We want to add a facade-washing drone to the rental fleet: a six-rotor machine that carries a spray head up the building while the pump and the water stay on the ground. Contractors rent it by the day for walls and windows, and they're rough with gear. It'll get dropped into vans, dragged by its hose and flown by a different crew every week. Plan on 300 a year. This is a premium machine, so reliability comes before price.

Our pump trailers give 310 bar at about 27 L/min through a hose with a 3/8 inch quick coupling. On the tallest jobs the hanging hose and its water weigh 12.2 kg. The pilot should be able to aim the jet 25 degrees up and down while hovering. For windows it also doses detergent into a soft wash at about 20 bar, from at least half a litre carried on board. If power to the spray head fails, the water has to stop. It must sense the wall through spray, from 1 m out to 40 m, and keep its heading next to steel frames. I want 18 minutes in the air lightly loaded.

Ready to fly with batteries it should stay under 22 kg, so two people can lift it easily. Our take-off mats allow 2.1 m over the propeller tips. For transport it has to fit a 700 mm cube in the van rack, with nothing taken off that can get lost. It works outdoors from 0 to 40 °C and gets soaked, so IPX5. Broken propellers and feet should be changed on site, and our depot should be able to swap a whole damaged arm with hand tools.

# The design

**What the hose and the jet ask for**

1. **Loads.** The parts and wiring add up to about 20.8 kg, against a budget of 17.3 kg. With 12.2 kg of hose that makes 33.0 kg, or 324 N. Water at 310 bar leaves at √(2 × 31 MPa / 1000 kg/m³) = 249 m/s, so 0.45 kg/s pushes back with about 110 N. While spraying level, the rotors must give √(324² + 110²) = 342 N, or 57 N each. For rough handling I take a 50 N knock at the top of an antenna.

**Lift inside a 700 mm cube**

2. **Rotors.** Six 584 mm propellers stand on a 625 mm radius, about 1.84 m over the tips. Using the full 2.1 m, with propellers enlarged to match, would allow a radius near 715 mm. The front arms would then be 90 mm longer, and the folded machine would have to stand about 700 mm high to keep them off the floor.

3. **Motors.** Full thrust is 118 N a rotor, 708 N in all. At a propeller efficiency of 0.75 this takes 3.2 N m at 6,400 rpm, against a 3.6 N m peak. Spraying with the full hose takes about 1.5 N m, and 1.7 N m with the jet 25° up. A stator 15 mm high, with 1.6 N m lasting, would fall 0.1 N m short. These are 18 mm high and should last at 1.6 × 18 / 15 = 1.9 N m, so direct drive should be enough, though with only about a tenth to spare on an estimate. Motor heat has to be tested.

4. **Arms fold down.** Plug-in arms would mean loose pieces and six wet connectors. Arms swung sideways don't fit: a side arm is 408 mm from pin to light, but the next pin is at most 300 mm away. The pins sit 50 mm outside the cover. At the cover's face, the front arms would end 42 mm below the floor; here they end 8 mm above it.

5. **Motors hang under the arms.** Folded, they face inward and the width is 594 mm. On top of the arms they would make it about 699 mm, with no room for padding.

**A hinge that lift closes**

6. **Seat, not screw.** Full thrust puts 118 N × 397 mm = 47 N m on a front hinge. The arm's forked sleeve straddles a tongue, and lift presses its tail on the tongue with about 1.9 kN. The M6 lock carries only the arm's weight, some 140 N, and landing shocks. It stays in its insert when open. The 6 mm pin puts about 24 MPa on its bushes, which are rated at 80 MPa.

7. **Arm tube.** The 25 × 21 mm carbon tube sees 118 N × 377 mm / 770 mm³ = 58 MPa where it leaves its collar. The collar's screws lie at the tube's sides, on the neutral axis for lift.

8. **Centre frame.** Two 2 mm aluminium plates, 40 mm apart, take each arm's moment, 118 N × 472 mm = 56 N m at its block's screws, as up to 1.3 kN edgewise. Carbon plates would save about 0.5 kg, which the 22 kg limit doesn't demand. The cover carries nothing: standoffs reach through it to the battery tray and radar.

**310 bar through a moving joint**

9. **Swivel.** Water enters the hollow tilt shaft from the side, between two equal O-rings. Fed from its end, the shaft would be pushed sideways by 31 MPa × 178 mm² = 5.5 kN.

10. **Tilt drive.** The jet's line crosses the tilt axis, so recoil doesn't turn the nozzle. Seal drag does resist: about 1.6 N m a ring if a 1.5 mm band rubs at a friction of 0.1, so 3.3 N m. A servo alone peaks at 2.9 N m. Through 24:60 teeth it gives 7.2 N m peak and 2.7 N m lasting, enough for short moves unless the rings stick after standing, so their breakaway drag has to be measured.

11. **Fan between the rotors.** The front propellers leave about 40 mm between their tips. The spray tip is keyed so that its flat fan stands upright.

12. **Pressure parts.** Shaft, lance and pipe are stainless 316. The 10 × 7 mm pipe sees a hoop stress of about 90 MPa. The ball valve is specified to shut without current.

13. **Hose pull.** The hose is strapped to a 10 mm bar between two rails, close behind the centre of mass. Its 120 N goes through the posts into the lower plate, so the coupling carries none of it.

14. **Detergent.** A moulded tank hangs between the posts on trunnions. A 50 mL/min pump doses the soft wash, and a check valve keeps high pressure out.

**Power, sensing and cables**

15. **Packs.** Two 12-cell, 12 Ah packs work in parallel, each with its own fuse. One large pack would make a single plug critical. Hovering with the full hose takes about 4.6 kW, or 104 A.

16. **Senses.** Radar should see through spray that would blind a camera. Two satellite antennas about 0.5 m apart give heading without a compass.

17. **Cables.** Arm leads run through the tubes and hinge blocks, with slack at the fold. Two sleeved loops feed the spray head from the belly. The antenna leads reach their receiver by way of the rear legs.

**How 300 a year are made**

- Plates, shelf, rails and pod straps: laser-cut aluminium. The tray and radar bracket are also bent. Holes cost little here.
- Hinge blocks, sleeves, pods and bars: milled 6061, with inside corners rounded for the cutter.
- Posts, stays, sockets, pins and shaft: turned.
- Blades: injection-moulded PBT with 30 % glass. At 3,600 a year in two hands, moulds pay.
- Cover: vacuum-formed ASA, with 3° of draft.
- Tank: rotomoulded HDPE. Feet: pressed EPDM. Spray housing: printed PA12.
- Bought: motors, controllers, carbon tubes, servo, valve, dosing pump, radar, avionics, packs and fittings.

**Assembly and service**

1. Screw hinge blocks, pillars, rim and upper posts to the lower plate.
2. Slip the antenna clamps on the side hinge blocks. Build each arm aside, then pin it in and fit its lock.
3. Build the spray module on its shelf and clamp it to the posts.
4. Fit leg sockets, boards and avionics, then the tank with its rails and lower posts.
5. Close with the upper plate; fit legs, feet and masts.
6. Fit cover, tray and radar, then propellers, and last the packs.

To swap an arm, take off packs, tray, radar bracket and cover, unplug the arm through the upper plate's hatches, take its wires out of the plug housings so that they pass the hinge block, release its lock and draw its pin.

**Check against the brief**

- Payload 12.2 kg: met on thrust, 708 N against 384 N with the jet aimed 25° up. That takes 3.2 × 384 / 708 = 1.7 N m a motor. Lasting torque isn't shown: the 1.9 N m is scaled from a shorter stator, and detergent and uneven rotor loads eat into the margin. It must be measured at 40 °C; if it falls short, the stator must grow.
- 310 bar, 27 L/min, 3/8 inch coupling: the coupling fits, the 1.55 mm tip passes 27 L/min, and the pipe holds, with 90 MPa against a yield of about 205 MPa for annealed 316. The swivel's cross bores and the lance's weld must still be worked out for pressure cycles; every unit needs a proof test.
- Aim ±25°: the nozzle tilts ±30°. Met in soft wash in calm air: 110 N × 20 / 310 = 7 N leans it 2°, which leaves 28°. **Missed upward at full pressure:** the aircraft leans about 17° against the recoil, which leaves some 13° above level, and less with a light hose. With hardly any hose, 25° up brings a lean of atan(100 N / 251 N) = 22°, so the nozzle must be able to tilt at least 47° upward before release, and a few degrees more to hold against wind. Where the head then has to sit, for barrel and fan to clear the shelf and the cover's nose, must be worked out.
- Detergent: met, about 0.7 litre below the tank's sloping top against 0.5, and a 25 bar pump against 20 bar.
- Water stops without power: not shown. The valve's gear motor needs a spring or stored charge to shut it, which must be settled with the supplier and tested at 310 bar.
- Wall sensing: range met on the radar's rating, 0.5 to 50 m against 1 to 40 m; sight through spray to be tested.
- Heading near steel: to be tested.
- 18 minutes lightly loaded: to be tested. I estimate 22 minutes with no hose and 19 with 2 kg of it, on 80 % of the charge. Packs of 10 Ah would leave about 17 with that hose. The full hose leaves about 11.
- Under 22 kg: about 20.8 kg by the parts list, over my own budget, and 21.5 kg with 0.7 litre of detergent. Met on paper, then, but the first machine must be weighed; carbon plates are the reserve.
- 2.1 m over the tips: met, 1.84 m.
- 700 mm cube: met, about 594 × 557 × 611 mm. The arms fold by hand, but two antenna clamps must be slackened with a key.
- IPX5 and 0 to 40 °C: to be tested. The bay is sealed above and at the sides, and drains below. Packs, their plugs and the valve's actuator sit outside it and still need a water rating specified.
- Site repairs: met; blades are bolted and feet pushed on. Arm swap: possible with hand tools, but much comes off first and the plug housings must be refitted.
- Rough handling: the antenna knock puts 50 N × 226 mm / 82.4 mm³ = 137 MPa on the mast's stub, against a yield of about 500 MPa. For drops into a van and drags by the hose, the loads on legs, folded arms and hose bar must be worked out, then tested.
- Price: not costed.

Two more weak spots. Standing without a hose, the aircraft resists tipping with about 38 N m against the jet's 35 N m, so full pressure on the ground needs it held down. The flight controller must therefore be set to open the water valve only in flight and to shut it before touchdown, and no machine may go out without this setting. The jet can't be tried on the ground then, nor the hose's pressure let off through it, so each machine needs a hand-worked bleed valve for 350 bar, fitted at the pump trailer's hose outlet, to let the pressure off before uncoupling. Setting and bleed valve have yet to be added to the design. And the full payload takes it past the 25 kg licence limit that some countries set. Where you will rent it out, and whether crews there may fly it, is an open question to you.

The greater upward tilt isn't in the model yet: its nozzle still tilts ±30°.

design.py (build123d, millimetres) builds the pieces and their assembly, and ends with product, the parts list, where each made piece names the folder of its shop programs. Its other words: bodies: what moves as one, the first standing still; joins: how the copies of a body hold; joints: a tree, each at 0 in the pose drawn; stops: copies that meet at the end of a range; couples: gears, screws, belts and cables; order: each copy with the way it comes from, and how far; show: about six seconds of the product at work; carries: the load of its use; yearly: how many are made in a year; spec: the ratings, loads, sizes and flows of such a product; drives: what moves each axis; tools: tool points with their payload; balances: it walks, flies, swims or balances; harnesses: wires and cables with their ends, holds and runs, cut to length. Part 1 of 4:

FILE: design.py
"""Six-rotor facade washing drone: folding arms, hanging motors, a tilting nozzle and a detergent tank."""

from math import acos, cos, degrees, hypot, pi, radians, sin, tan

from build123d import *


# Threads and fits
PITCH = {3: 0.5, 4: 0.7, 5: 0.8, 6: 0.75, 8: 1, 12: 1, 14: 1, 18: 1.5}
CLEAR = {3: 3.4, 4: 4.5, 5: 5.5}
HEAD_SEAT = {3: 6.5, 4: 9}
G14_D, G14_CORE, G38_D, G_PITCH = 13.157, 11.8, 16.662, 1.337  # ISO 228 G1/4 and G3/8
BOND = 0.1  # play on the diameter of a bonded tube
BUSH_PRESS = 0.05  # oversize of a polymer bush in its H7 bore
LEAD_IN = 0.5
SPOT = 1  # depth of a spot face

# Centre frame: two plates with the hinge blocks between them
ARM_Z = 463
GAP = 40
PLATE = 2
FLOOR_Z = ARM_Z - GAP / 2
BELLY_Z = FLOOR_Z - PLATE
ROOF_Z = ARM_Z + GAP / 2
LOWER_INSET, UPPER_INSET = 2.5, 5.5
SIDE_FACE, REAR_FACE, FRONT_FACE = 215, 275, 178  # from the centre to where each arm leaves the cover
# Each arm: bearing from +x, its face, sense of its rotor from above (1: counter-clockwise), angle of its propeller to the arm
ARMS = [(0, SIDE_FACE, 1, -85), (60, REAR_FACE, -1, -80), (120, REAR_FACE, 1, 80), (180, SIDE_FACE, -1, 85), (240, FRONT_FACE, 1, 15), (300, FRONT_FACE, -1, -15)]
ROTOR_R = 625
DIHEDRAL = 3  # alike on all six arms

# Cover
WALL = 2
DRAFT = 3
BRIM_Z = 490
DECK_Z = 499
DECK_LIFT = 15  # standoffs reach through the cover, which carries nothing
TRAY_Z = ROOF_Z + PLATE + DECK_LIFT
DECK_FOOT, DECK_NECK, DECK_SHOULDER = 15, 7, DECK_Z - BRIM_Z  # the shoulder lies as far under the deck as the plate under the brim
COVER_CORNER, COVER_EDGE = 9, 3.5
SKIRT_GAP, SKIRT_FOAM = 1.3, 2  # the seam over the belly rim, shut by a foam strip
NOSE = (22, -192)
LOBE_HALF, FRONT_LOBE = 35, (-50, 56)
FRONT_WAIST = [(141, -100), (175, -96)]
REAR_WAIST = [(175, 96), (140, 125)]
MOUND_FOOT = [(36, -156), (112, -52), (112, 150), (76, 216)]
MOUND_TOP = [(58, -104), (82, -56), (82, 146), (62, 198)]
WINDOW_W, WINDOW_R, WINDOW_DEEP, WINDOW_TOP = 90, 12, 18, GAP / 2 + 2
NOTCH_W, NOTCH_FOAM = 40, 3
RIM_T, RIM_W, RIM_TAB = 4, 9, 13
RIM_SCREWS = [(27, -175), (186, -57), (186, 57), (126, 130), (70, 242)]
GASKET_W, GASKET_T = 4.5, 4.4
COVER_SCREW_X = -25
COVER_SPACER = 6
COVER_SEAT_Z = ROOF_Z + PLATE + COVER_SPACER
CHEEK_WALL, CHEEK_SCREW, CHEEK_BOSS = 1.5, (-21, 28), 6  # screw
CHEEK_END = WINDOW_W / 2 + 1
NOSE_SCREW = (0, -170)
CAMERA_Y, CAMERA_HOLE, LENS_D, LENS_END = -170.5, 6, 12, -15

# Arm hinge, about the point where the arm's axis meets the cover's face; x runs outward
BLOCK_W, BLOCK_BACK, BLOCK_FRONT, NOSE_END = 36, -45, 0, 12
BLOCK_SCREWS = [(x, y) for x in (-36, -14) for y in (-13, 13)]
BLOCK_POCKET, POCKET_FLOOR = (32, 28, 7), -4  # open toward the bay only
TONGUE_W, SEAT_END, TONGUE_STEP, KNUCKLE_R, HEEL = 18, 33, 35, 6.5, 7  # the heel is the distance from the pin to both faces of the folded stop
PIN_D, PIN_PLAY, PIN_X, PIN_Z, PIN_DROP = 6, 0.03, 50, -10, 12  # so far out that the folded arms end above the floor; the drop is from the arm's axis
PIN_HEAD, PIN_HEAD_L, PIN_L, PIN_THREAD = 10, 5.5, 26, 8.5
BUSH_D, BUSH_L = 8, 8
DISC_D, DISC_BORE, DISC_T, DISC_H = 12.5, 6.2, 0.7, 0.8  # DIN 2093 A 12.5, 1.0 high when free: about 550 N as fitted
SLEEVE_D, SLEEVE_TAIL, SLEEVE_FACE, SLEEVE_END = 36, 18, 62, 70
SADDLE_W, SADDLE_LOW, SADDLE_ROOF, SLOT_W, SLOT_CORNER = 30, -20, 8, TONGUE_W + 2.1, 5.2
SPIGOT_L, SPIGOT_BORE = 36, 14
SLEEVE_SCREWS = [(66, turn) for turn in (90, 270)]  # along the arm, and round it from the top
WIRE_BORE, BUNG_L = 15, 8
BUNG_X = SLEEVE_FACE + SPIGOT_L
WAY_D, WAY_Z, WAY_RISE, BLOCK_BUNG_D = 11, -6, 9, 14  # the leads pass under the lock and rise over the knuckle
LOCK_X, LOCK_SEAT, KNOB_D = 22, 16, 16
LOCK_D, LOCK_PITCH, LOCK_L, LOCK_LIFT = 6, 1, 14, 9.5  # lifted so far, the head lets the fork pass and four turns stay in the insert
LOCK_RELIEF = (4.6, 2)  # diameter and width
INSERT_D, INSERT_L, INSERT_TOP, FORK_W = 8, 14, LOCK_SEAT - 0.3, 8.6
FOLD = 90 + DIHEDRAL  # the arm hangs plumb
TUBE_D, TUBE_BORE = 25, 21
TUBE_SEAT_D = TUBE_D + BOND

# Motor pod, about the point where the rotor's axis meets the arm's
POD_H, POD_R, POD_BLEND = 23, 31, 7
POD_NOSE, POD_NOSE_W, POD_SIDE, POD_SIDE_W = 46, 26, 37, 22
POD_SLEEVE_D, POD_NECK, POD_END, POD_SEAT = 34, -44, -88, -48
POD_SCREWS = [(x, turn) for x in (-58, -70) for turn in (90, 270)] + [(-80, 0), (-80, 180)]
POD_ROOM, POD_WELL, POD_LEDGE, POD_FLOOR = 54, 48, -4.5, -8.5
POD_DRAIN, POD_RECESS, RECESS_DEEP, LIGHT_SCREW_X = -38, (9, 16, 2.5), 1.5, 38.5  # the screws lock the light before their heads seat
PHASE_X, PHASE_SLOT = 19, (17, 6)
STRAP_Z, STRAP_W, STRAP_END, STRAP_EYE, STRAP_SCREW = 16, 11, -62, 24, -54
LID_D, LID_T, LID_BOSS = 60, 1, 16
LID_SPIGOT, LID_HOLLOW, LID_GROOVE, LID_SEAL_ROOT = 3.9, 47, (-2.9, -0.9), 51.6
ESC_H, ESC_BACK, ESC_FRONT, ESC_SCREW_Z = 12, -20, 6, 2
LIGHT_L = 10

# Motor and propeller, hanging from the pod
MOTOR_D, MOTOR_CAN, MOTOR_H = 68, 30, 36.5
STATOR_D, STATOR_H, STATOR_TEETH, MOTOR_TUBE, MOTOR_SHAFT = 62, 18, 24, 24, 8
STATOR_Z = -16.5  # the stator's middle
MOTOR_BEARINGS = (-9, -27)
MOTOR_PCD, HUB_PCD, HUB_PILOT = 30, 14, 4
HUB_T, HUB_GAP, HUB_PLATE_T, HUB_BOSS, HUB_WAIST, HUB_END = 4, 13.2, 3, 20, 26, 18
PIVOT_X, PIVOT_D, PIVOT_L = 30, 6, 20
PIVOT_SLEEVE, WASHER_T, WAVE_H = 8, 1, 0.7  # the gap of the wave washer, which is drawn flat and is 1.6 high when free
ROOT_D, ROOT_H = 18, HUB_GAP - 2 * WASHER_T - WAVE_H
BLADE_LEAD, BLADE_LAG, BLADE_STOWED = 134, 132.2, 90  # swing until the hub stops the blade
CONING = 2  # the angle at which lift and spin balance, so that the neck is only pulled
# Blade of a 23 x 9 inch propeller: distance from the pivot, chord, sweep of the chord's middle, pitch angle, thickness
BLADE = [(4.3, 15.5, 0, 0, 5.2), (18, 22, 0, 7, 4.9), (42, 38, -3, 19, 4.3), (70, 52, -6, 19, 3.9), (110, 50, -5, 15, 3.4), (162, 42, -3, 11, 2.7), (212, 31, -2, 9, 2.1), (244, 22, -2, 8, 1.7), (262, 9, -4, 7, 1.4)]

# Legs, about the point where the leg's axis meets the lower plate
FRONT_LEG, REAR_LEG = (143, -62, -22, 16), (142, 82, 49, 23)  # a right leg's top, bearing from +x and splay; the rear feet stand against the jet's recoil
LEG_D, LEG_BORE, LEG_SEAT = 24, 21, 17
SOCKET_HEAD, SOCKET_HEAD_L, SOCKET_D, SOCKET_L, SOCKET_BOLT, SOCKET_PCD = 38, 17, 31, 50, 36, 24
SOCKET_BORE, PILLAR_D, PILLAR_BORE, PILLAR_FOOT, PILLAR_WELL = 11, 34, 14, 11, 7.5
FOOT_D, FOOT_H, FOOT_SOLE, FOOT_EDGE = 35, 36, 7, 3

# Antenna masts, about the point beside the side hinge's axis
MAST_X, MAST_Y, CLAMP_X, CLAMP_W, CLAMP_D, CLAMP_SCREW_Y, LUG_W, SLIT = 34, 27, 6, 10, 42, 26, 14, 2
STUB_D, STUB_SPIGOT, STUB_FOOT, STUB_SHOULDER, STUB_TOP, MAST_BORE = 13, 10, -8, 8, 63, 6
COLLAR_D, COLLAR_Z, COLLAR_H = 20, 49, 27
MAST_D, MAST_TOP = 12, 160
SEAT_Z, SEAT_D, SEAT_H = 144, 36, 34
ANTENNA_D, ANTENNA_TIP, ANTENNA_H = 32, 25, 56

# Radar and battery tray, on the cover's deck
RADAR_W, RADAR_FRONT, RADAR_BACK, RADAR_LOW, RADAR_CREASE, RADAR_TOP = 106, -100, -60, 506, 537, 593
RADAR_Y, RADAR_SCREWS, BRACKET_W, BRACKET_TOP = -89, (519, 575), 18, 586
RADAR_SOCKET_Y, RADAR_SOCKETS, RADAR_SOCKET_X = -70, (529, 514), 60
BRACKET_T, BRACKET_FOOT, BRACKET_WINGS = 3, (97, 24), (144, 30)
WING_Y = -62
BRACKET_SCREWS = [(65, WING_Y + y) for y in (-9, 9)]  # beside the radar, so that it comes off with its bracket
PACK_W, PACK_L, PACK_H, PACK_Y = 54, 250, 100, 73
PAD_T, BAND_T, BAND_W, BAND_Y, BAND_LAP = 5, 1.2, 20, 65, 100
END_PAD = (96, 19, 2)
TRAY_W, TRAY_L, TRAY_H, TRAY_LIP, TRAY_SLOT_Z, TRAY_CORNER = 116, 257, 26, 26, 16, 8
TRAY_WINDOWS = [(x, y) for x in (-26, 26) for y in (-60, 0, 60)]
TRAY_WINDOW = (36, 48, 8)
TRAY_SCREWS = [(44, PACK_Y - 100), (44, PACK_Y + 100)]
PACK_Z = TRAY_Z + PLATE + PAD_T
PACK_SOCKET_Z, POLE_X, POLE_D, POLE_DEEP, POLE_L = 62, 8, 13, 12, 22  # two AS150 sockets in each pack, minus on the right
POLE_PIN, POLE_PIN_L = 7, 10  # AS150 pin in the minus socket, which keeps the plus plug out

# Payload frame
POST_X, FRONT_Y, REAR_Y = 93, -85, 35
POST_D, POST_PLAY, POST_BORE, POST_JOINT_Z, POST_LAP = 20, 0.1, 16, 308, 20
POST_COLLAR, POST_COLLAR_L, STOP_SCREW_GAP = 22, 10, 3.5
LOWER_POST_D, POST_FOOT_D, POST_FOOT_H, POST_FOOT_Z = 18, 22, 17, 236
BAR_Z, BAR_H, BAR_HALF, BAR_BOSS, BAR_END_W, PINCH_X = 356, 20, 121, 27, 20, 114
FRONT_WEB, REAR_WEB = 16, 10
BAR_TOP = BAR_Z + BAR_H
SHELF_Z = BAR_Z - PLATE
SHELF_HALF, SHELF_FRONT, SHELF_BACK = 64, -93, 88
STAY_X, STAY_D, STAY_END = 54, 13, 16
CROWN_Y, CROWN_D = -97, 42
CLIP_SCREW, CLIP_SINK, CLIP_BORE, CLIP_REACH = (107, FRONT_Y + 5), 2, 8, 15

# Spray head, about its tilt axis
TILT_Z, TILT = 321, 30  # range
SHAFT_D, SHAFT_HUB_D, SHAFT_HUB_HALF, SHAFT_FLAT, SHAFT_LEFT, SHAFT_RIGHT, WATERWAY = 15, 28, 13, 9, -45, 38, 7
LANCE_SPIGOT, LANCE_SPIGOT_L, PORT_L, PLUG_L = 10, 3, 12, 8
FEED_X = -32.5
SEAL_SPAN, SEAL_GROOVE, SEAL_ROOT, SEAL_BORE, BACK_UP_T = 9.2, 3.4, 12.5, SHAFT_D + 0.05, 1.3
SEAL_X = (FEED_X + SEAL_SPAN, FEED_X - SEAL_SPAN)
GALLERY_D, GALLERY_HALF, GALLERY_FLANK = 16.6, 4.5, 2.2  # wider than a free O-ring, with flanks of 20 degrees
JOURNAL_X, JOURNAL_L, JOURNAL_D, TILT_BUSH_L = 14.2, 8, 17, 4
MANIFOLD_FRONT, MANIFOLD_BACK, MANIFOLD_TOP, MANIFOLD_SCREWS = -13, 32, 12, (-24, -38)
MODULE, WHEEL_TEETH, PINION_TEETH, BACKLASH = 0.8, 60, 24, 0.1
GEAR_X, GEAR_W, GEAR_BORE, GEAR_HUB, GEAR_PIN = 24, 6, 10, 22, 10
MESH_ANGLE = -15
GEAR_CENTRES = MODULE * (WHEEL_TEETH + PINION_TEETH) / 2
SERVO_Y, SERVO_Z = GEAR_CENTRES * cos(radians(MESH_ANGLE)), GEAR_CENTRES * sin(radians(MESH_ANGLE))
SERVO_L, SERVO_W, SERVO_MID, SERVO_EAR, SERVO_BACK = 40.4, 20, 10.1, 2.5, -15  # a standard-size servo
SERVO_SCREWS = [(SERVO_Y + y, SERVO_Z + SERVO_MID + z) for y in (-5, 5) for z in (-24.5, 24.5)]
SERVO_LEAD, SERVO_RELIEF = (-8, 16), SERVO_BACK - 1.5
BEARER_BACK, BEARER_LOW, BEARER_SCREWS = 47, -27, (0, 15)
HOUSING_HALF, HOUSING_R, HOUSING_BACK, HOUSING_COLUMN = 48, 30, 51, 36
HOUSING_SCREWS = [(44, 46), (-16, 47), (44, 16)]
COWL_SCREW, COWL_SEAT = (42, -19), 2.5
LANCE_D, LANCE_ROOT, LANCE_SHOULDER, LANCE_THREAD, LANCE_END = 14, 17, 16, 14, 114
TIP_D, TIP_L, TIP_FLANGE, TIP_NOSE, TIP_KEY, TIP_SEAL_Z = 9, 9, 3, 8, (3, 2), -6
ORIFICE = 1.55  # 27 L/min and 110 N of recoil at 310 bar
BARREL_D, BARREL_NECK, BARREL_CONE, BARREL_FULL, BARREL_END = 50, 19, 48, 64, 106
RING_D, RING_MOUTH, RING_L, RING_FLOOR = 47, 25, 19, 14
VALVE_Y, VALVE_BALL_Y, INLET_Y, VALVE_END_Y, VALVE_W, VALVE_LOW = 18, 44, 63, 75, 30, -18
VALVE_SCREWS, VALVE_HOLE = (FEED_X - 9, FEED_X + 9), 5  # the wide holes take up the pipe's scatter
ACTUATOR_X = 40
INJECTOR_D, UNION_SEAT, UNION_L, UNION_HEX = 10, 11, 26, 19  # ISO 8434-1 unions, 10 L to G1/4
INJECTOR_L = VALVE_Y - FRONT_Y - MANIFOLD_BACK - 2 * UNION_SEAT
CHECK_PORT_Y = 15
CHECK_Y = FRONT_Y + CHECK_PORT_Y

# Detergent tank and its hoses
TANK_Y, TANK_WALL, TANK_EDGE = -47, 2.5, 8
TANK_Z = POST_FOOT_Z + POST_FOOT_H / 2  # the parting line
# Height above the parting line, width, length, middle along y, corner radius
TANK = [(-30, 146, 120, 0, 17), (0, 148, 122, 0, 18), (14, 147, 121, 0, 17.5), (43, 80, 84, 15, 14)]
TRUNNION_D, TRUNNION_END, TRUNNION_FLOAT, TRUNNIONS = 13, 87, 3, (-19, 37)
TRUNNION_COLLAR, TRUNNION_SHOULDER = 20, 76  # the shoulders keep the tank between its rails
NECK_D, NECK_HOLE, NECK_AT, NECK_H = 26, 22, (22, 155), 13  # on a spout, behind the payload shelf
SPOUT_D, RISER_D = 28, 42
OUTLET_Y, VENT_D = -35, 5  # the vent hose is squeezed in its hole
RAIL_T, RAIL_H, RAIL_X = 6, 16, 77
ANCHOR_Z, ANCHOR_D, GUIDE_D, GUIDE_HUB, GUIDE_L = 269, 10, 38, 20, 16
HOSE_D, HOSE_BORE, HOSE_Z, ELBOW_Y, TAIL_L, BARB = 6, 4, 366, -68, 8, 0.3
HOSE_BEND, HOSE_LOOP, HOSE_KNEE_Z = 30, (-113, 165), 327
PUMP_X, PUMP_W, PUMP_L, PUMP_H = -43, 38, 44, 22

# Electronics: middle and size of each unit, and its screws
BOARD_T, BOARD_LIFT = 1.6, 8
POWER_AT, POWER_SIZE, POWER_HOLES = (0, 105), (124, 120), (114, 110)
# Each arm's plug on the power board's edge: x, y, the way it faces
ARM_PLUGS = [(62, -20, 0, -16), (62, 22, 0, 17), (-62, 22, 180, -17), (-62, -20, 180, 16), (-43, -60, 270, 15), (43, -60, 270, -15)]
THROTTLE_PINS = (4, 6, 7, 5, 2, 3)  # no throttle plug fits another arm's socket
PACK_TERMINALS, TERMINAL_Y = (33, 11), 48  # minus and plus of the right pack
TERMINAL_W, TERMINAL_H, RING_LUG_T = 10, 6, 1  # an M5 terminal, and the ring lug under its screw
TERMINAL_PIN, TERMINAL_PIN_L, TERMINAL_PIN_HOLE = 1.13, 2.5, 1.85  # the square solder pins of a REDCUBE WP-THRBU
TERMINAL_Z = FLOOR_Z + BOARD_LIFT + BOARD_T
THROTTLES = (6, 1, 2, 3, 4, 5)  # the arms in the order of the flight controller's outputs
PACK_VOLTS, ARM_AMPS, PHASE_AMPS, PEAK_AMPS = 44.4, 17, 30, 345  # an arm hovering with the whole payload; a phase at the rated torque; all arms at full thrust
PAYLOAD_AT, PAYLOAD_SIZE, PAYLOAD_HOLES = (0, -80), (72, 54), (62, 44)
PILOT_AT, PILOT_SIZE, DAMPER_T = (0, -10), (44, 70, 14), 3
RADIO_AT, RADIO_SIZE = (0, -136), (50, 36, 14)
AERIAL_AT, AERIAL_D, AERIAL_L, AERIAL_STUD, AERIAL_HOLE = (106, -50), 8, 30, 7, 6.2
RECEIVER_AT, RECEIVER_SIZE = (0, 68), (50, 36, 16)
BEACON_AT, BEACON_SIZE = (34, -14), (28, 36, 34)
UNIT_SCREW = 8
# Cable ways
LOOP_AT, RECEIVER_WAY, BEACON_WAY = (188, -34), (-20, 35), (34, -38)
RADAR_WAY, PACK_WAY = (178, 42), (PACK_W / 2, 230)


# ---------------------------------------------------------------- Features that many pieces share


def both(points):
    """The points and their mirror images across the middle plane."""
    return [(side * x, *rest) for x, *rest in points for side in (1, -1)]


def closed(half):
    """An outline from its right half."""
    return half + [(-x, y) for x, y in reversed(half)]


def swung(x, y, angle):
    """A point turned about the origin."""
    c, s = cos(radians(angle)), sin(radians(angle))
    return x * c - y * s, x * s + y * c


def ring_of(diameter, count=4, start=45):
    return [swung(diameter / 2, 0, start + k * 360 / count) for k in range(count)]


def corners(middle, size):
    return [(middle[0] + i * size[0] / 2, middle[1] + j * size[1] / 2) for i in (1, -1) for j in (1, -1)]


def unit_screws(middle):
    return [(middle[0], middle[1] + y) for y in (-UNIT_SCREW, UNIT_SCREW)]


def on_arms(points, arms=ARMS):
    """Points of the hinge's frame, at every arm."""
    return [swung(face + x, y, bearing) for bearing, face, *_ in arms for x, y in points]


def inset(points, by):
    """A counter-clockwise outline with every side moved inward."""
    out = []
    for a, b, c in zip(points[-1:] + points, points, points[1:] + points):
        u, v = (Vector(b) - Vector(a)).normalized(), (Vector(c) - Vector(b)).normalized()
        k = by / (1 + u.dot(v))
        out.append((b[0] - (u.Y + v.Y) * k, b[1] + (u.X + v.X) * k))
    return out


def corner_arc(a, b, c, r):
    """The arc that rounds the corner b between a and c."""
    u, v = (a - b).normalized(), (c - b).normalized()
    half = acos(u.dot(v)) / 2
    return Edge.make_three_point_arc(b + u * r / tan(half), b + (u + v).normalized() * (r / sin(half) - r), b + v * r / tan(half))


def rounded_corners(points, radius, by):
    """Each corner of an outline that is moved inward, between its neighbours and with its radius."""
    moved = [Vector(p) for p in inset(points, by)]
    return [(a, b, c, max(radius - by, 2) if (b - a).cross(c - b).Z > 0 else radius + by) for a, b, c in zip(moved[-1:] + moved, moved, moved[1:] + moved)]


def outline(points, radius, z=0.0, by=0.0):
    """A sketch at height z: the outline with round corners, moved inward."""
    arcs = [corner_arc(*corner) for corner in rounded_corners(points, radius, by)]
    sides = [Edge.make_line(a @ 1, b @ 0) for a, b in zip(arcs, arcs[1:] + arcs)]
    with BuildSketch(Plane.XY.offset(z)) as sketch:
        add(Face(Wire([edge for pair in zip(arcs, sides) for edge in pair])))
    return sketch.sketch


def turn(profile, mode=Mode.ADD):
    """Revolves a profile of (radius, z) about z."""
    with BuildSketch(Plane.XZ) as sketch:
        Polygon(*profile, align=None)
    revolve(sketch.sketch, Axis.Z, mode=mode)


def rod(d, at, along, length, mode=Mode.ADD):
    with Locations(Plane(at, z_dir=along)):
        Cylinder(d / 2, length, align=(Align.CENTER, Align.CENTER, Align.MIN), mode=mode)


def bore(d, at, along, depth):
    rod(d, at, along, depth, Mode.SUBTRACT)


def tapped(d, at, along, depth):
    """A blind thread, drilled three pitches deeper."""
    bore(d, at, along, depth)
    bore(d - PITCH[d], at, along, depth + 3 * PITCH[d])


def slab(x, y, z, mode=Mode.ADD):
    """A box between the limits x, y and z."""
    with Locations(Vector(sum(x), sum(y), sum(z)) / 2):
        Box(*(abs(b - a) for a, b in (x, y, z)), mode=mode)


def hexagon(across, z, height, mode=Mode.ADD):
    with BuildSketch(Plane.XY.offset(z)) as sketch:
        RegularPolygon(across / 2, 6, major_radius=False)
    extrude(sketch.sketch, height, mode=mode)


def holes(d, points):
    with Locations(*points):
        Circle(d / 2, mode=Mode.SUBTRACT)


def radial(x, angle, radius):
    """A point on a sleeve along x, at an angle from its top, and the way inward."""
    out = Vector(0, sin(radians(angle)), cos(radians(angle)))
    return Vector(x, 0, 0) + out * radius, -out


def tube_screw_holes(screws, sleeve_d):
    for x, angle in screws:
        bore(HEAD_SEAT[3], *radial(x, angle, sleeve_d / 2), LEAD_IN)
        bore(3, *radial(x, angle, sleeve_d / 2), 7)


def circles_at(part, axis, place, *diameters):
    edges = part.edges().filter_by(GeomType.CIRCLE).filter_by_position(axis, place - 0.01, place + 0.01)
    return [e for e in edges if any(abs(2 * e.radius - d) < 0.01 for d in diameters)]


X, Y, Z = Vector(1, 0, 0), Vector(0, 1, 0), Vector(0, 0, 1)

# ---------------------------------------------------------------- Centre frame and cover

BODY = closed([NOSE, *[swung(FRONT_FACE, y, 300) for y in FRONT_LOBE], *FRONT_WAIST, (SIDE_FACE, -LOBE_HALF), (SIDE_FACE, LOBE_HALF), *REAR_WAIST, *[swung(REAR_FACE, y, 60) for y in (-LOBE_HALF, LOBE_HALF)]])
FRONT_ARMS = [arm for arm in ARMS if arm[1] == FRONT_FACE]
LEGS = [(side * x, y, 90 + side * (bearing - 90), splay) for x, y, bearing, splay in (FRONT_LEG, REAR_LEG) for side in (1, -1)]
POSTS = both([(POST_X, FRONT_Y), (POST_X, REAR_Y)])
STAYS = both([(STAY_X, FRONT_Y)])
HANGERS = STAYS + [(0, CROWN_Y)]
LEG_SCREWS, PILLAR_SCREWS = ([(x + dx, y + dy) for x, y, bearing, _ in LEGS for dx, dy in ring_of(SOCKET_PCD, start=bearing + start)] for start in (45, 0))
BOARD_SCREWS = corners(POWER_AT, POWER_HOLES) + corners(PAYLOAD_AT, PAYLOAD_HOLES)
TERMINALS = [(POWER_AT[0] + side * x, POWER_AT[1] + TERMINAL_Y) for side in (1, -1) for x in PACK_TERMINALS]
FLOOR_SCREWS = unit_screws(RADIO_AT) + both([(5, CAMERA_Y)])
DECK_SCREWS = both(BRACKET_SCREWS + TRAY_SCREWS)
NOSE_PILLARS = both([(41, RADAR_Y)])
DECK_PILLARS = NOSE_PILLARS + both(TRAY_SCREWS)
PILLARS = POSTS + DECK_PILLARS
CLINCH_NUTS, CLINCH_HOLE = both(BRACKET_SCREWS) + [NOSE_SCREW], 5.4
BELLY_WAYS = both([LOOP_AT]) + [RECEIVER_WAY, BEACON_WAY]
DRAINS = both([(80, -5), (60, 200)])
CHEEK_SCREWS = on_arms([CHEEK_SCREW, (CHEEK_SCREW[0], -CHEEK_SCREW[1])], FRONT_ARMS)
COVER_SCREWS = on_arms([(COVER_SCREW_X, 0)]) + [NOSE_SCREW]
COVER_HOLES = [(7.5, COVER_SCREWS), (9.5, DECK_SCREWS), (25, both([PACK_WAY])), (22, [RADAR_WAY])]  # with room for the cover to grow in the sun


def make_lower_plate():
    with BuildPart() as plate:
        with BuildSketch():
            add(outline(BODY, COVER_CORNER, by=LOWER_INSET))
            holes(CLEAR[4], on_arms(BLOCK_SCREWS) + PILLARS + LEG_SCREWS + HANGERS)
            holes(CLEAR[3], FLOOR_SCREWS + CHEEK_SCREWS + both(RIM_SCREWS) + BOARD_SCREWS)
            holes(12, BELLY_WAYS)
            holes(AERIAL_HOLE, both([AERIAL_AT]))
            holes(3, DRAINS)
        extrude(amount=PLATE)
    return plate.part


def make_upper_plate():
    with BuildPart() as plate:
        with BuildSketch():
            add(outline(BODY, COVER_CORNER, by=UPPER_INSET))
            holes(CLEAR[4], on_arms(BLOCK_SCREWS) + PILLARS + PILLAR_SCREWS + COVER_SCREWS[:-1])
            holes(CLINCH_HOLE, CLINCH_NUTS)
            holes(CLEAR[3], CHEEK_SCREWS)
            holes(26, both([PACK_WAY]))
            holes(24, [RADAR_WAY])
            # Hatches over the boards and their plugs
            for middle, size in (((0, 104), (200, 120)), ((0, -44), (68, 136)), ((79, -7), (54, 68)), ((-79, -7), (54, 68)), ((138, 8), (40, 70)), ((-138, 8), (40, 70)), ((0, -143), (68, 38)), ((0, 195), (120, 26))):
                with Locations(middle):
                    RectangleRounded(*size, 12, mode=Mode.SUBTRACT)
        extrude(amount=PLATE)
    return plate.part


def cover_body(wall, low=BELLY_Z + SKIRT_GAP):
    """The cover as a solid, less a wall: a drafted star with a low mound for the deck."""
    lean = tan(radians(DRAFT))
    with BuildPart() as body:
        loft([outline(BODY, COVER_CORNER, z, wall + (z - BELLY_Z) * lean) for z in (low, BRIM_Z - wall)], ruled=True)
        fillet(body.edges().group_by(Axis.Z)[-1], COVER_EDGE - wall)
        loft([outline(closed(MOUND_FOOT), 24, BRIM_Z - wall, wall / 4), outline(closed(MOUND_TOP), 8, DECK_Z - wall, wall / 4)], ruled=True)
    return body.part


def window_sketch(face):
    """The opening for an arm, seen from outside, about the arm's axis; it is open below so that the cover lifts off."""
    with BuildSketch() as window:
        if face == FRONT_FACE:
            RectangleRounded(WINDOW_W, 2 * WINDOW_TOP, WINDOW_R)
            Rectangle(WINDOW_W - WINDOW_R, WINDOW_TOP + 10, align=(Align.CENTER, Align.MAX))
        else:
            with Locations((0, WINDOW_TOP)):
                Rectangle(NOTCH_W, 2 * WINDOW_TOP + 10, align=(Align.CENTER, Align.MAX))
    return window.sketch


def make_cover():
    with BuildPart() as cover:
        add(cover_body(0))
        add(cover_body(WALL, BELLY_Z - 1), mode=Mode.SUBTRACT)
        for bearing, face, *_ in ARMS:
            with BuildSketch(Plane((*swung(face + 1, 0, bearing), ARM_Z), x_dir=swung(0, 1, bearing), z_dir=swung(1, 0, bearing))):
                add(window_sketch(face))
        extrude(amount=-7, mode=Mode.SUBTRACT)
        with BuildSketch(Plane.XY.offset(DECK_Z)):
            for d, points in COVER_HOLES:
                with Locations(*points):
                    Circle(d / 2)
        extrude(amount=ROOF_Z - DECK_Z, mode=Mode.SUBTRACT)
        bore(CAMERA_HOLE, (0, NOSE[1], ARM_Z), Y, 6)
    return cover.part


def make_belly_rim():
    with BuildPart() as rim:
        with BuildSketch():
            add(outline(BODY, COVER_CORNER))
            add(outline(BODY, COVER_CORNER, by=RIM_W), mode=Mode.SUBTRACT)
            with Locations(*both(RIM_SCREWS)):
                Circle(RIM_TAB / 2 + 1)
            holes(CLEAR[4], both(RIM_SCREWS))
        extrude(amount=RIM_T)
    return rim.part


def make_cover_gasket():
    with BuildPart() as gasket:
        with BuildSketch():
            add(outline(BODY, COVER_CORNER, by=UPPER_INSET))
            add(outline(BODY, COVER_CORNER, by=UPPER_INSET + GASKET_W), mode=Mode.SUBTRACT)
        extrude(amount=GASKET_T)
    return gasket.part


def make_skirt_seal():
    with BuildPart() as seal:
        with BuildSketch():
            add(outline(BODY, COVER_CORNER))
            add(outline(BODY, COVER_CORNER, by=LOWER_INSET), mode=Mode.SUBTRACT)
        extrude(amount=SKIRT_FOAM)
    return seal.part


def make_deck_standoff():
    """Its shoulder presses a foam washer against the cover."""
    foot, neck = DECK_FOOT / 2, DECK_NECK / 2
    with BuildPart() as post:
        turn([(0, -8), (1.5, -8), (2, LEAD_IN - 8), (2, 0), (foot, 0), (foot, DECK_SHOULDER), (neck, DECK_SHOULDER), (neck, DECK_LIFT), (0, DECK_LIFT)])
        tapped(4, (0, 0, DECK_LIFT), -Z, 8)
    return post.part


def make_deck_seal():
    return make_ring(DECK_NECK, DECK_FOOT, GASKET_T)


def make_camera_seal():
    return make_ring(CAMERA_HOLE + 1, LENS_D + 1, GASKET_T)


def make_window_cheek():
    """The dark wall that closes a front window; it is bedded on the hinge block with sealant."""
    near, far = BLOCK_W / 2 + BOND, CHEEK_END
    with BuildPart() as cheek:
        with BuildSketch():
            RectangleRounded(2 * (WINDOW_DEEP + CHEEK_WALL), 2 * (far + CHEEK_WALL), 10 + CHEEK_WALL)
            RectangleRounded(2 * WINDOW_DEEP, 2 * far, 10, mode=Mode.SUBTRACT)
            with Locations((-UPPER_INSET, near)):
                Rectangle(WINDOW_W, WINDOW_W, align=(Align.MAX, Align.MIN), mode=Mode.INTERSECT)
            with Locations((-UPPER_INSET, far)):  # a lip for the seal
                Rectangle(CHEEK_WALL, GASKET_T, align=(Align.MAX, Align.MIN))
            with Locations(CHEEK_SCREW):
                Circle(CHEEK_BOSS / 2 + 0.3)
        extrude(amount=GAP / 2, both=True)
        for side in (1, -1):
            tapped(3, (*CHEEK_SCREW, side * GAP / 2), -side * Z, 6)
    return cheek.part


def make_cheek_seal():
    """A foam wedge between a cheek's lip and the cover's drafted wall, which squeezes it by over a quarter."""
    low, high = (1.4 * (UPPER_INSET - WALL - (z - BELLY_Z) * tan(radians(DRAFT))) for z in (FLOOR_Z, ROOF_Z + PLATE))
    with BuildPart() as seal:
        with BuildSketch():
            Polygon((0, 0), (low, 0), (high, GAP + PLATE), (0, BRIM_Z - WALL - FLOOR_Z), align=None)
        extrude(amount=GASKET_T)
    return seal.part


# ---------------------------------------------------------------- Arm hinge


def raised(x, z):
    """A point of the open arm in the hinge block's side view."""
    dx, dz = swung(x - PIN_X, z + PIN_DROP, DIHEDRAL)
    return PIN_X + dx, PIN_Z + dz


ARM_DOWN = Plane.XZ.from_local_coords(swung(0, -1, DIHEDRAL))
INSERT_AT, INSERT_THREAD = Plane.XZ.from_local_coords(raised(LOCK_X, SADDLE_ROOF)), 10
WAY_BEND, WAY_OUT = Vector(NOSE_END, 0, WAY_Z), Plane.XZ.from_local_coords(swung(1, 0, WAY_RISE))


def make_hinge_block():
    """The sleeve rides on the tongue. Lift presses its forked tail on the tongue's seat, and the lock screw clamps it there against the arm's weight."""
    top, low, end, brow = GAP / 2, PIN_Z - HEEL, PIN_X + KNUCKLE_R, PIN_Z + KNUCKLE_R
    with BuildPart() as block:
        with BuildSketch(Plane.XZ) as side:
            Polygon((BLOCK_FRONT, low), (end, low), (end, brow), (TONGUE_STEP, brow), raised(SEAT_END, SADDLE_ROOF), raised(BLOCK_FRONT, SADDLE_ROOF), align=None)
            Rectangle(2 * NOSE_END, 2 * GAP)
            fillet(side.vertices().group_by(Axis.X)[-1], KNUCKLE_R)
            for corner, radius in (((TONGUE_STEP, brow), 5.5), ((NOSE_END, low), 5.5), ((NOSE_END, SADDLE_ROOF), 2.2)):
                fillet(side.vertices().sort_by_distance(corner)[0], radius)
        extrude(amount=TONGUE_W / 2, both=True)
        rod(SLEEVE_D, (BLOCK_FRONT, 0, 0), X, end + 1, Mode.INTERSECT)
        rod(SLEEVE_D, (BLOCK_FRONT, 0, 0), X, NOSE_END - BLOCK_FRONT)
        slab((BLOCK_BACK, BLOCK_FRONT), (-BLOCK_W / 2, BLOCK_W / 2), (-top, top))
        with BuildSketch(Plane.YZ.offset(BLOCK_BACK)):
            RectangleRounded(*BLOCK_POCKET)
        extrude(amount=POCKET_FLOOR - BLOCK_BACK, mode=Mode.SUBTRACT)
        bore(BLOCK_BUNG_D, (POCKET_FLOOR, 0, WAY_Z), X, BUNG_L)
        bore(WAY_D, (POCKET_FLOOR, 0, WAY_Z), X, NOSE_END + 1 - POCKET_FLOOR)
        bore(WAY_D, WAY_BEND, WAY_OUT, PIN_X)
        bore(BUSH_D, (PIN_X, -TONGUE_W / 2, PIN_Z), Y, TONGUE_W)
        bore(INSERT_D, INSERT_AT - ARM_DOWN, ARM_DOWN, INSERT_THREAD + 1)
        for x, y in BLOCK_SCREWS:
            bore(4, (x, y, top), -Z, GAP)
        bore(4, (COVER_SCREW_X, 0, top), -Z, top)
    return block.part


SLOT_END, LOCK_FLAT_END = PIN_X + HEEL, LOCK_X + KNOB_D / 2 + 1


def make_root_sleeve():
    """A saddle over the block's tongue, with a spigot that the tube is bonded on. Folded, the end of its slot lies under the tongue."""
    spigot, end, eye = (TUBE_BORE - BOND) / 2, SLEEVE_FACE + SPIGOT_L, (PIN_X, 0, -PIN_DROP)
    with BuildPart() as sleeve:
        with BuildSketch(Plane.YZ.offset(SLEEVE_TAIL)) as section:
            Circle(SLEEVE_D / 2)
            Rectangle(SADDLE_W, -SADDLE_LOW, align=(Align.CENTER, Align.MAX))
            fillet([v for v in section.vertices() if SADDLE_LOW + 1 < v.Y < -1], 9)
        extrude(amount=SLEEVE_FACE - SLEEVE_TAIL)
        rod(2 * spigot, (SLEEVE_FACE, 0, 0), X, SPIGOT_L)
        fillet(circles_at(sleeve, Axis.X, SLEEVE_FACE, 2 * spigot), 1)
        chamfer(circles_at(sleeve, Axis.X, end, 2 * spigot), LEAD_IN)
        with BuildSketch(Plane.YZ.offset(SLOT_END)):  # the slot is cut from the tail and from below, so that roof and end are flat from cheek to cheek
            with Locations((0, SADDLE_ROOF)):
                RectangleRounded(SLOT_W, GAP, SLOT_CORNER, align=(Align.CENTER, Align.MAX))
        with BuildSketch(Plane.XY.offset(SADDLE_ROOF)):
            with Locations((SLOT_END, 0)):
                RectangleRounded(SLOT_END, SLOT_W, SLOT_CORNER, align=(Align.MAX, Align.CENTER))
        extrude(amount=-SLOT_END, mode=Mode.SUBTRACT)
        bore(SPIGOT_BORE, (SLOT_END, 0, 0), X, end)
        chamfer(circles_at(sleeve, Axis.X, SLOT_END, SPIGOT_BORE) + circles_at(sleeve, Axis.X, end, SPIGOT_BORE), 0.8)
        bore(PIN_HEAD, eye, -Y, SLEEVE_D)
        bore(PIN_D, eye, Y, SLEEVE_D)
        bore(DISC_D + 1, (PIN_X, SADDLE_W / 2, -PIN_DROP), Y, SLEEVE_D)
        slab((SLEEVE_TAIL, LOCK_FLAT_END), (-SLEEVE_D, SLEEVE_D), (LOCK_SEAT, SLEEVE_D), Mode.SUBTRACT)
        with BuildSketch():
            SlotCenterToCenter(2 * LOCK_X, FORK_W)
        extrude(amount=LOCK_SEAT, mode=Mode.SUBTRACT)
        for x, angle in SLEEVE_SCREWS:
            bore(3, *radial(x, angle, spigot + 1), spigot)
    return sleeve.part


def make_tube_collar():
    """Keeps the tube's end from splitting over the spigot. Drawn along z."""
    r, seat, length = SLEEVE_D / 2, TUBE_SEAT_D / 2, SLEEVE_END - SLEEVE_FACE
    with BuildPart() as collar:
        turn([(seat, 0), (r - LEAD_IN, 0), (r, LEAD_IN), (r, length - LEAD_IN), (r - LEAD_IN, length), (seat + LEAD_IN, length), (seat, length - LEAD_IN)])
        for side in (1, -1):
            bore(HEAD_SEAT[3], (0, side * r, length / 2), -side * Y, LEAD_IN)
            bore(CLEAR[3], (0, side * r, length / 2), -side * Y, r)
    return collar.part


PIN_SLOT = (1.6, 2)


def make_hinge_pin():
    """Its head slides in one cheek, so that the disc springs press both bushes' flanges on the tongue: about 2 N m of friction holds the folded arm."""
    r, head, end = (PIN_D - PIN_PLAY) / 2, (PIN_HEAD - PIN_PLAY) / 2, PIN_L + PIN_THREAD
    with BuildPart() as pin:
        turn([(0, -PIN_HEAD_L), (head - LEAD_IN, -PIN_HEAD_L), (head, LEAD_IN - PIN_HEAD_L), (head, 0), (r, 0), (r, PIN_L - LEAD_IN), (2.5, PIN_L), (2.5, end - LEAD_IN), (2.5 - LEAD_IN, end), (0, end)])
        slab((-head, head), (-PIN_SLOT[0] / 2, PIN_SLOT[0] / 2), (-PIN_HEAD_L, PIN_SLOT[1] - PIN_HEAD_L), Mode.SUBTRACT)
    return pin.part


def lock(head):
    """An M6 screw that stays in its self-locking insert. Its knurled head, given as (radius, z), clamps the sleeve's fork; slack, it still bars the fold."""
    r = LOCK_D / 2
    with BuildPart() as screw:
        turn([(0, -LOCK_L), (r - 0.7, -LOCK_L), (r, 0.7 - LOCK_L), (r, -LOCK_RELIEF[1]), (LOCK_RELIEF[0] / 2, -LOCK_RELIEF[1]), (LOCK_RELIEF[0] / 2, 0), *head, (0, head[-1][1])])
    return screw.part


def make_lock_knob():
    return lock([(6.5, 0), (6.5, 8), (KNOB_D / 2, 10), (KNOB_D / 2, 18), (KNOB_D / 2 - 1, 19)])


def make_lock_screw():
    return lock([(KNOB_D / 2 - LEAD_IN, 0), (KNOB_D / 2, LEAD_IN), (KNOB_D / 2, 8.5), (KNOB_D / 2 - LEAD_IN, 9)])


def make_notch_seal():
    """A foam arch round a side or rear hinge block, which the cover's notch squeezes by a third."""
    with BuildPart() as seal:
        with BuildSketch():
            Rectangle(BLOCK_W + 2 * NOTCH_FOAM, GAP + NOTCH_FOAM, align=(Align.CENTER, Align.MIN))
            Rectangle(BLOCK_W, GAP, align=(Align.CENTER, Align.MIN), mode=Mode.SUBTRACT)
        extrude(amount=GASKET_T)
    return seal.part


COVER_KNOB_L = 14


def make_cover_knob():
    with BuildPart() as knob:
        turn([(0, -COVER_KNOB_L), (1.5, -COVER_KNOB_L), (2, LEAD_IN - COVER_KNOB_L), (2, 0), (5.5, 0), (5.5, 2), (3.5, 4), (3.5, 15), (2.5, 16), (0, 16)])
    return knob.part


def arm_tube(face):
    # in the arm's frame; bought with its cross holes, which the maker drills in a jig
    root, pod = SLEEVE_FACE + 1, ROTOR_R - face
    with BuildPart() as tube:
        with BuildSketch(Plane.YZ.offset(root)):
            Circle(TUBE_D / 2)
            Circle(TUBE_BORE / 2, mode=Mode.SUBTRACT)
        extrude(amount=pod + POD_SEAT - root)
        for x, angle in SLEEVE_SCREWS + [(pod + x, angle) for x, angle in POD_SCREWS + [(STRAP_SCREW, 0)]]:
            bore(CLEAR[3], *radial(x, angle, TUBE_D / 2), 3)
    return tube.part


def make_side_arm_tube():
    return arm_tube(SIDE_FACE)


def make_rear_arm_tube():
    return arm_tube(REAR_FACE)


def make_front_arm_tube():
    return arm_tube(FRONT_FACE)


# ---------------------------------------------------------------- Pod, motor and propeller


def make_motor_pod():
    top = POD_H / 2
    with BuildPart() as pod:
        with BuildSketch() as plan:
            Circle(POD_R)
            Rectangle(POD_SIDE_W, 2 * POD_SIDE)
            with Locations((POD_NECK, 0)):
                Rectangle(POD_NOSE - POD_NECK, POD_NOSE_W, align=(Align.MIN, Align.CENTER))
            fillet([v for v in plan.vertices() if abs(hypot(v.X, v.Y) - POD_R) < 0.01], POD_BLEND)
            fillet([v for v in plan.vertices() if v.X > POD_NOSE - 0.01 or abs(v.Y) > POD_SIDE - 0.01], 2)
        extrude(amount=top, both=True)
        rod(POD_SLEEVE_D, (POD_END, 0, 0), X, POD_NECK - POD_END)
        bore(TUBE_SEAT_D, (POD_END, 0, 0), X, POD_SEAT - POD_END)
        chamfer(circles_at(pod, Axis.X, POD_END, POD_SLEEVE_D, TUBE_SEAT_D), LEAD_IN)
        slab((STRAP_END - 1, POD_NECK), (-POD_R, POD_R), (STRAP_Z, POD_R), Mode.SUBTRACT)
        bore(POD_ROOM, (0, 0, top), -Z, top - POD_LEDGE)
        bore(POD_WELL, (0, 0, top), -Z, top - POD_FLOOR)
        chamfer(circles_at(pod, Axis.Z, top, POD_ROOM), LEAD_IN)
        bore(WIRE_BORE, (POD_SEAT, 0, 0), X, -POD_SEAT)
        bore(2.5, (POD_DRAIN, 0, 0), -Z, top)  # drain
        for side in (1, -1):
            with BuildSketch(Plane((LIGHT_SCREW_X, side * POD_NOSE_W / 2, 0), X, side * Y)):
                RectangleRounded(*POD_RECESS)
        extrude(amount=-RECESS_DEEP, mode=Mode.SUBTRACT)
        bore(3, (LIGHT_SCREW_X, -POD_NOSE_W / 2, 0), Y, POD_NOSE_W)
        with BuildSketch():
            with Locations(*ring_of(MOTOR_PCD)):
                Circle(CLEAR[4] / 2)
            with Locations((PHASE_X, 0)):
                SlotOverall(*PHASE_SLOT, rotation=90)
        extrude(amount=-top, mode=Mode.SUBTRACT)
        bore(8, (POD_NOSE, 0, 0), -X, LIGHT_L + 2)
        bore(7, (POD_NOSE, 0, 0), -X, POD_NOSE)
        bore(CLEAR[3], (0, -POD_SIDE, ESC_SCREW_Z), Y, 2 * POD_SIDE)
        bore(3, (STRAP_SCREW, 0, STRAP_Z), -Z, 6)
        tube_screw_holes(POD_SCREWS, POD_SLEEVE_D)
    return pod.part


def make_pod_lid():
    """An O-ring round its spigot seals it in the pod's bore; the strap keeps it in."""
    spigot, boss, root, (low, high) = POD_ROOM / 2 - 0.1, STRAP_Z - POD_H / 2, LID_SEAL_ROOT / 2, LID_GROOVE
    with BuildPart() as lid:
        turn([(2, -LEAD_IN), (LID_HOLLOW / 2, -LEAD_IN), (LID_HOLLOW / 2, -LID_SPIGOT), (spigot - 0.3, -LID_SPIGOT), (spigot, 0.3 - LID_SPIGOT), (spigot, low), (root, low), (root, high), (spigot, high), (spigot, 0), (LID_D / 2, 0), (LID_D / 2, LID_T), (LID_BOSS / 2, LID_T), (LID_BOSS / 2, boss), (2, boss)])
    return lid.part


def make_pod_strap():
    with BuildPart() as strap:
        with BuildSketch() as plan:
            Circle(STRAP_EYE / 2)
            Rectangle(-STRAP_END, STRAP_W, align=(Align.MAX, Align.CENTER))
            fillet([v for v in plan.vertices() if v.X < 0], 3)
            holes(CLEAR[4], [(0, 0)])
            holes(CLEAR[3], [(STRAP_SCREW, 0)])
        extrude(amount=PLATE)
    return strap.part


def make_speed_controller():
    with BuildPart() as esc:
        with BuildSketch():
            Circle(POD_ROOM / 2 - 0.1)
            with Locations(((ESC_BACK + ESC_FRONT) / 2, 0)):
                Rectangle(ESC_FRONT - ESC_BACK, POD_ROOM, mode=Mode.INTERSECT)
        extrude(amount=ESC_H)
        for side in (1, -1):
            bore(3, (0, side * POD_ROOM / 2, ESC_SCREW_Z - POD_LEDGE), -side * Y, 8)
    return esc.part


def make_arm_light():
    with BuildPart() as light:
        turn([(0, -LIGHT_L), (4, -LIGHT_L), (4, 0), (5, 0), (5, 0.8), (3, 2), (0, 2)])
    return light.part


def make_motor_base():
    low = MOTOR_BEARINGS[1]
    with BuildPart() as base:
        turn([(9.5, 0), (MOTOR_D / 2, 0), (MOTOR_D / 2, -3), (19, -3), (19, -6), (MOTOR_TUBE / 2, -6), (MOTOR_TUBE / 2, low), (9.5, low), (9.5, low + 6), (8, low + 6), (8, MOTOR_BEARINGS[0]), (9.5, MOTOR_BEARINGS[0])])
        for x, y in ring_of(MOTOR_PCD):
            bore(4, (x, y, 0), -Z, 6)
    return base.part


def make_motor_stator():
    with BuildPart() as stator:
        with BuildSketch():
            Circle(STATOR_D / 2)
            Circle(STATOR_D / 2 - 1.2, mode=Mode.SUBTRACT)
            with PolarLocations(STATOR_D / 2, STATOR_TEETH, 180 / STATOR_TEETH):
                Rectangle(4, 2, mode=Mode.SUBTRACT)
            Circle(20.5)
            Circle(MOTOR_TUBE / 2, mode=Mode.SUBTRACT)
        extrude(amount=STATOR_H / 2, both=True)
        with PolarLocations(25, STATOR_TEETH):
            Box(10, 4.6, STATOR_H + 3)  # a coil round each tooth
    return stator.part


def make_motor_bearing():
    with BuildPart() as bearing:  # 698-2RS
        turn([(MOTOR_SHAFT / 2 + 0.02, 0), (9.5, 0), (9.5, 6), (MOTOR_SHAFT / 2 + 0.02, 6)])
    return bearing.part

def make_motor_bell():
    r, shaft, magnets = MOTOR_D / 2, MOTOR_SHAFT / 2, STATOR_D / 2 + 0.3
    with BuildPart() as bell:
        turn([(0, -1), (5.5, -1), (5.5, -2.95), (shaft, -2.95), (shaft, -27.05), (5.5, -27.05), (5.5, -28), (magnets, -28), (magnets, -3.6), (r, -3.6), (r, 1 - MOTOR_CAN), (r - 1, -MOTOR_CAN), (r - 8, -MOTOR_CAN), (r - 14, -33), (12, -33), (12, -MOTOR_H), (HUB_PILOT / 2 - 0.02, -MOTOR_H), (HUB_PILOT / 2 - 0.02, -MOTOR_H - 4), (0, -MOTOR_H - 4)])
        for x, y in ring_of(HUB_PCD):
            bore(3, (x, y, -MOTOR_H), Z, 6)
        for x, y in ring_of(40, 6):
            bore(10, (x, y, -MOTOR_H), Z, 10)  # air and drain holes
    return bell.part


def hub_outline():
    with BuildSketch() as plan:
        SlotCenterToCenter(2 * PIVOT_X, HUB_END)
        Circle(HUB_WAIST / 2)
        fillet([v for v in plan.vertices() if abs(v.X) < HUB_WAIST / 2], 8)
        holes(PIVOT_D, both([(PIVOT_X, 0)]))
        holes(CLEAR[3], ring_of(HUB_PCD))
    return plan.sketch


def make_propeller_hub():
    with BuildPart() as hub:
        extrude(hub_outline(), -HUB_T)
        with BuildSketch():
            Circle(HUB_BOSS / 2)
            holes(CLEAR[3], ring_of(HUB_PCD))
        extrude(amount=-HUB_T - HUB_GAP)
        bore(HUB_PILOT, (0, 0, 0), -Z, HUB_T + HUB_GAP)
    return hub.part


def make_hub_plate():
    with BuildPart() as plate:
        extrude(hub_outline(), HUB_PLATE_T)
    return plate.part


def aerofoil(station, hand):
    """Upper and lower curve of a blade's section, each from the leading to the trailing edge."""
    x, chord, sweep, angle, thick = station
    wide, rise = chord * cos(radians(angle)), chord * sin(radians(angle))
    camber = 0.04 * chord * min(angle / 10, 1)
    curves = []
    for side in (1, -1):
        points = []
        for k in range(9):
            u, v = cos(k * pi / 8), sin(k * pi / 8)
            points.append((x, hand * (sweep + u * wide / 2), (x - BLADE[0][0]) * tan(radians(CONING)) + u * rise / 2 + camber * v * v + side * thick / 2 * (v + sin(3 * k * pi / 8) / 6) * (1.1 + 0.2 * u)))
        curves.append(Edge.make_spline(points, parameters=list(range(9))))
    return curves


def blade_root():
    with BuildPart() as root:
        turn([(0, -ROOT_H / 2), (ROOT_D / 2 - 0.1, -ROOT_H / 2), (ROOT_D / 2, 0), (ROOT_D / 2 - 0.1, ROOT_H / 2), (0, ROOT_H / 2)])
        Hole((PIVOT_SLEEVE + 0.2) / 2)
    return root.part


def make_blade_sleeve():
    """The nut clamps hub and plate on it; the blade swings on it, braked by the wave washer."""
    return make_ring(PIVOT_D, PIVOT_SLEEVE, HUB_GAP)


def make_blade_ccw():
    with BuildPart() as part:
        add(Solid.make_loft([Wire(aerofoil(station, 1)) for station in BLADE]))
        add(blade_root())
    return part.part


def make_blade_cw():
    with BuildPart() as part:
        add(make_blade_ccw())
        mirror(about=Plane.XZ, mode=Mode.REPLACE)
    return part.part


# ---------------------------------------------------------------- Legs and masts


def cross_bolt_hole(d, z):
    """An M4 clearance hole along x through a round piece, spot-faced at both ends."""
    bore(CLEAR[4], (-d / 2, 0, z), X, d)
    for side in (1, -1):
        bore(HEAD_SEAT[4], (side * d / 2, 0, z), -side * X, SPOT)


def leg_length(splay):
    """From the lower plate to the sole, whose rounded edge stands on the floor."""
    return FOOT_EDGE + (BELLY_Z - FOOT_EDGE - (FOOT_D / 2 - FOOT_EDGE) * sin(radians(splay))) / cos(radians(splay))


def leg_socket(splay):
    head, r, seat, face = SOCKET_HEAD / 2, SOCKET_D / 2, (LEG_D + BOND) / 2, Plane.XY.rotated((0, splay, 0))
    with BuildPart() as socket:
        turn([(SOCKET_BORE / 2, head), (head, head), (head, -SOCKET_HEAD_L), (r, -SOCKET_HEAD_L - 4), (r, LEAD_IN - SOCKET_L), (r - LEAD_IN, -SOCKET_L), (seat + LEAD_IN, -SOCKET_L), (seat, LEAD_IN - SOCKET_L), (seat, -LEG_SEAT), (SOCKET_BORE / 2, -LEG_SEAT)])
        split(bisect_by=face, keep=Keep.BOTTOM)
        for x, y in ring_of(SOCKET_PCD):
            tapped(4, face.from_local_coords((x, y)), -face.z_dir, 8)
        cross_bolt_hole(SOCKET_D, -SOCKET_BOLT)
    return socket.part


def make_leg_socket():
    return leg_socket(FRONT_LEG[3])


def make_rear_leg_socket():
    return leg_socket(REAR_LEG[3])


def make_leg_pillar():
    """Stands between the plates over a socket, so that both plates take the leg's moment edgewise."""
    with BuildPart() as pillar:
        with BuildSketch():
            Circle(PILLAR_D / 2)
            holes(PILLAR_BORE, [(0, 0)])
            holes(CLEAR[4], ring_of(SOCKET_PCD))
        extrude(amount=GAP)
        for x, y in ring_of(SOCKET_PCD):
            bore(PILLAR_WELL, (x, y, PILLAR_FOOT), Z, GAP)
        for x, y in ring_of(SOCKET_PCD, start=0):
            tapped(4, (x, y, GAP), -Z, 8)
    return pillar.part


def leg_tube(splay):
    # bought with its bolt hole, which the maker drills through the socket
    end = FOOT_SOLE - leg_length(splay)
    with BuildPart() as tube:
        turn([(LEG_BORE / 2, -LEG_SEAT), (LEG_D / 2, -LEG_SEAT), (LEG_D / 2, end), (LEG_BORE / 2, end)])
        bore(CLEAR[4], (-LEG_D / 2, 0, -SOCKET_BOLT), X, LEG_D)
    return tube.part


def make_leg_tube():
    return leg_tube(FRONT_LEG[3])


def make_rear_leg_tube():
    return leg_tube(REAR_LEG[3])


def make_foot():
    grip = LEG_D / 2 - 0.3
    with BuildPart() as foot:
        turn([(0, 0), (FOOT_D / 2, 0), (FOOT_D / 2, FOOT_H - 4), (FOOT_D / 2 - 3, FOOT_H), (grip + 1, FOOT_H), (grip, FOOT_H - 1), (grip, FOOT_SOLE), (0, FOOT_SOLE)])
        fillet(circles_at(foot, Axis.Z, 0, FOOT_D), FOOT_EDGE)
    return foot.part


CLAMP_EAR = 5


def mast_clamp():
    """A slit ring round the hinge block's nose, with a lug for the mast; for packing it is slackened, and the mast swung forward once the arm is folded."""
    reach = MAST_X - CLAMP_X
    with BuildPart() as clamp:
        with BuildSketch(Plane.YZ) as ring:
            Circle(CLAMP_D / 2)
            with Locations(((MAST_Y + LUG_W / 2) / 2, 0)):
                RectangleRounded(MAST_Y + LUG_W / 2, -2 * STUB_FOOT, 1)
            with Locations((-(CLAMP_SCREW_Y + 4) / 2, 0)):
                RectangleRounded(CLAMP_SCREW_Y + 4, 2 * CLAMP_EAR, 1)
            fillet([v for v in ring.vertices() if abs(hypot(v.X, v.Y) - CLAMP_D / 2) < 0.01], 3)
            Circle(SLEEVE_D / 2, mode=Mode.SUBTRACT)
            with Locations((-CLAMP_D / 2, 0)):
                Rectangle(CLAMP_D / 2, SLIT, mode=Mode.SUBTRACT)
        extrude(amount=CLAMP_W / 2, both=True)
        with BuildSketch(Plane.YZ):
            with Locations((MAST_Y, 0)):
                RectangleRounded(LUG_W, -2 * STUB_FOOT, 1)
        extrude(amount=reach + LUG_W / 2)
        bore(STUB_SPIGOT, (reach, MAST_Y, STUB_FOOT), Z, -2 * STUB_FOOT)
        bore(CLEAR[3], (0, -CLAMP_SCREW_Y, 0), Z, CLAMP_EAR)
        bore(3, (0, -CLAMP_SCREW_Y, 0), -Z, CLAMP_EAR)
    return clamp.part


def make_left_mast_clamp():
    return mast_clamp()


def make_right_mast_clamp():
    with BuildPart() as clamp:
        add(mast_clamp())
        mirror(about=Plane.XZ, mode=Mode.REPLACE)
    return clamp.part


def make_mast_stub():
    spigot = (STUB_SPIGOT - BOND) / 2
    with BuildPart() as stub:
        turn([(MAST_BORE / 2, STUB_FOOT), (spigot - LEAD_IN, STUB_FOOT), (spigot, STUB_FOOT + LEAD_IN), (spigot, STUB_SHOULDER), (STUB_D / 2, STUB_SHOULDER), (STUB_D / 2, COLLAR_Z), (6, COLLAR_Z), (6, STUB_TOP - 0.7), (5.3, STUB_TOP), (MAST_BORE / 2, STUB_TOP)])
    return stub.part


def make_mast_collar():
    """Bonded to the mast, and screwed to the stub by M12 x 1."""
    r, seat, step = COLLAR_D / 2, (MAST_D + 2 * BOND) / 2, STUB_TOP - COLLAR_Z
    with BuildPart() as collar:
        turn([(6, 0), (r - 1, 0), (r, 1), (r, COLLAR_H - 1), (r - 1, COLLAR_H), (seat, COLLAR_H), (seat, step), (6, step)])
    return collar.part


def make_mast_tube():
    with BuildPart() as tube:
        turn([(MAST_D / 2 - 1, STUB_TOP), (MAST_D / 2, STUB_TOP), (MAST_D / 2, MAST_TOP), (MAST_D / 2 - 1, MAST_TOP)])
    return tube.part


ANTENNA_STUD = 6  # M18 x 1.5 round the antenna's lead
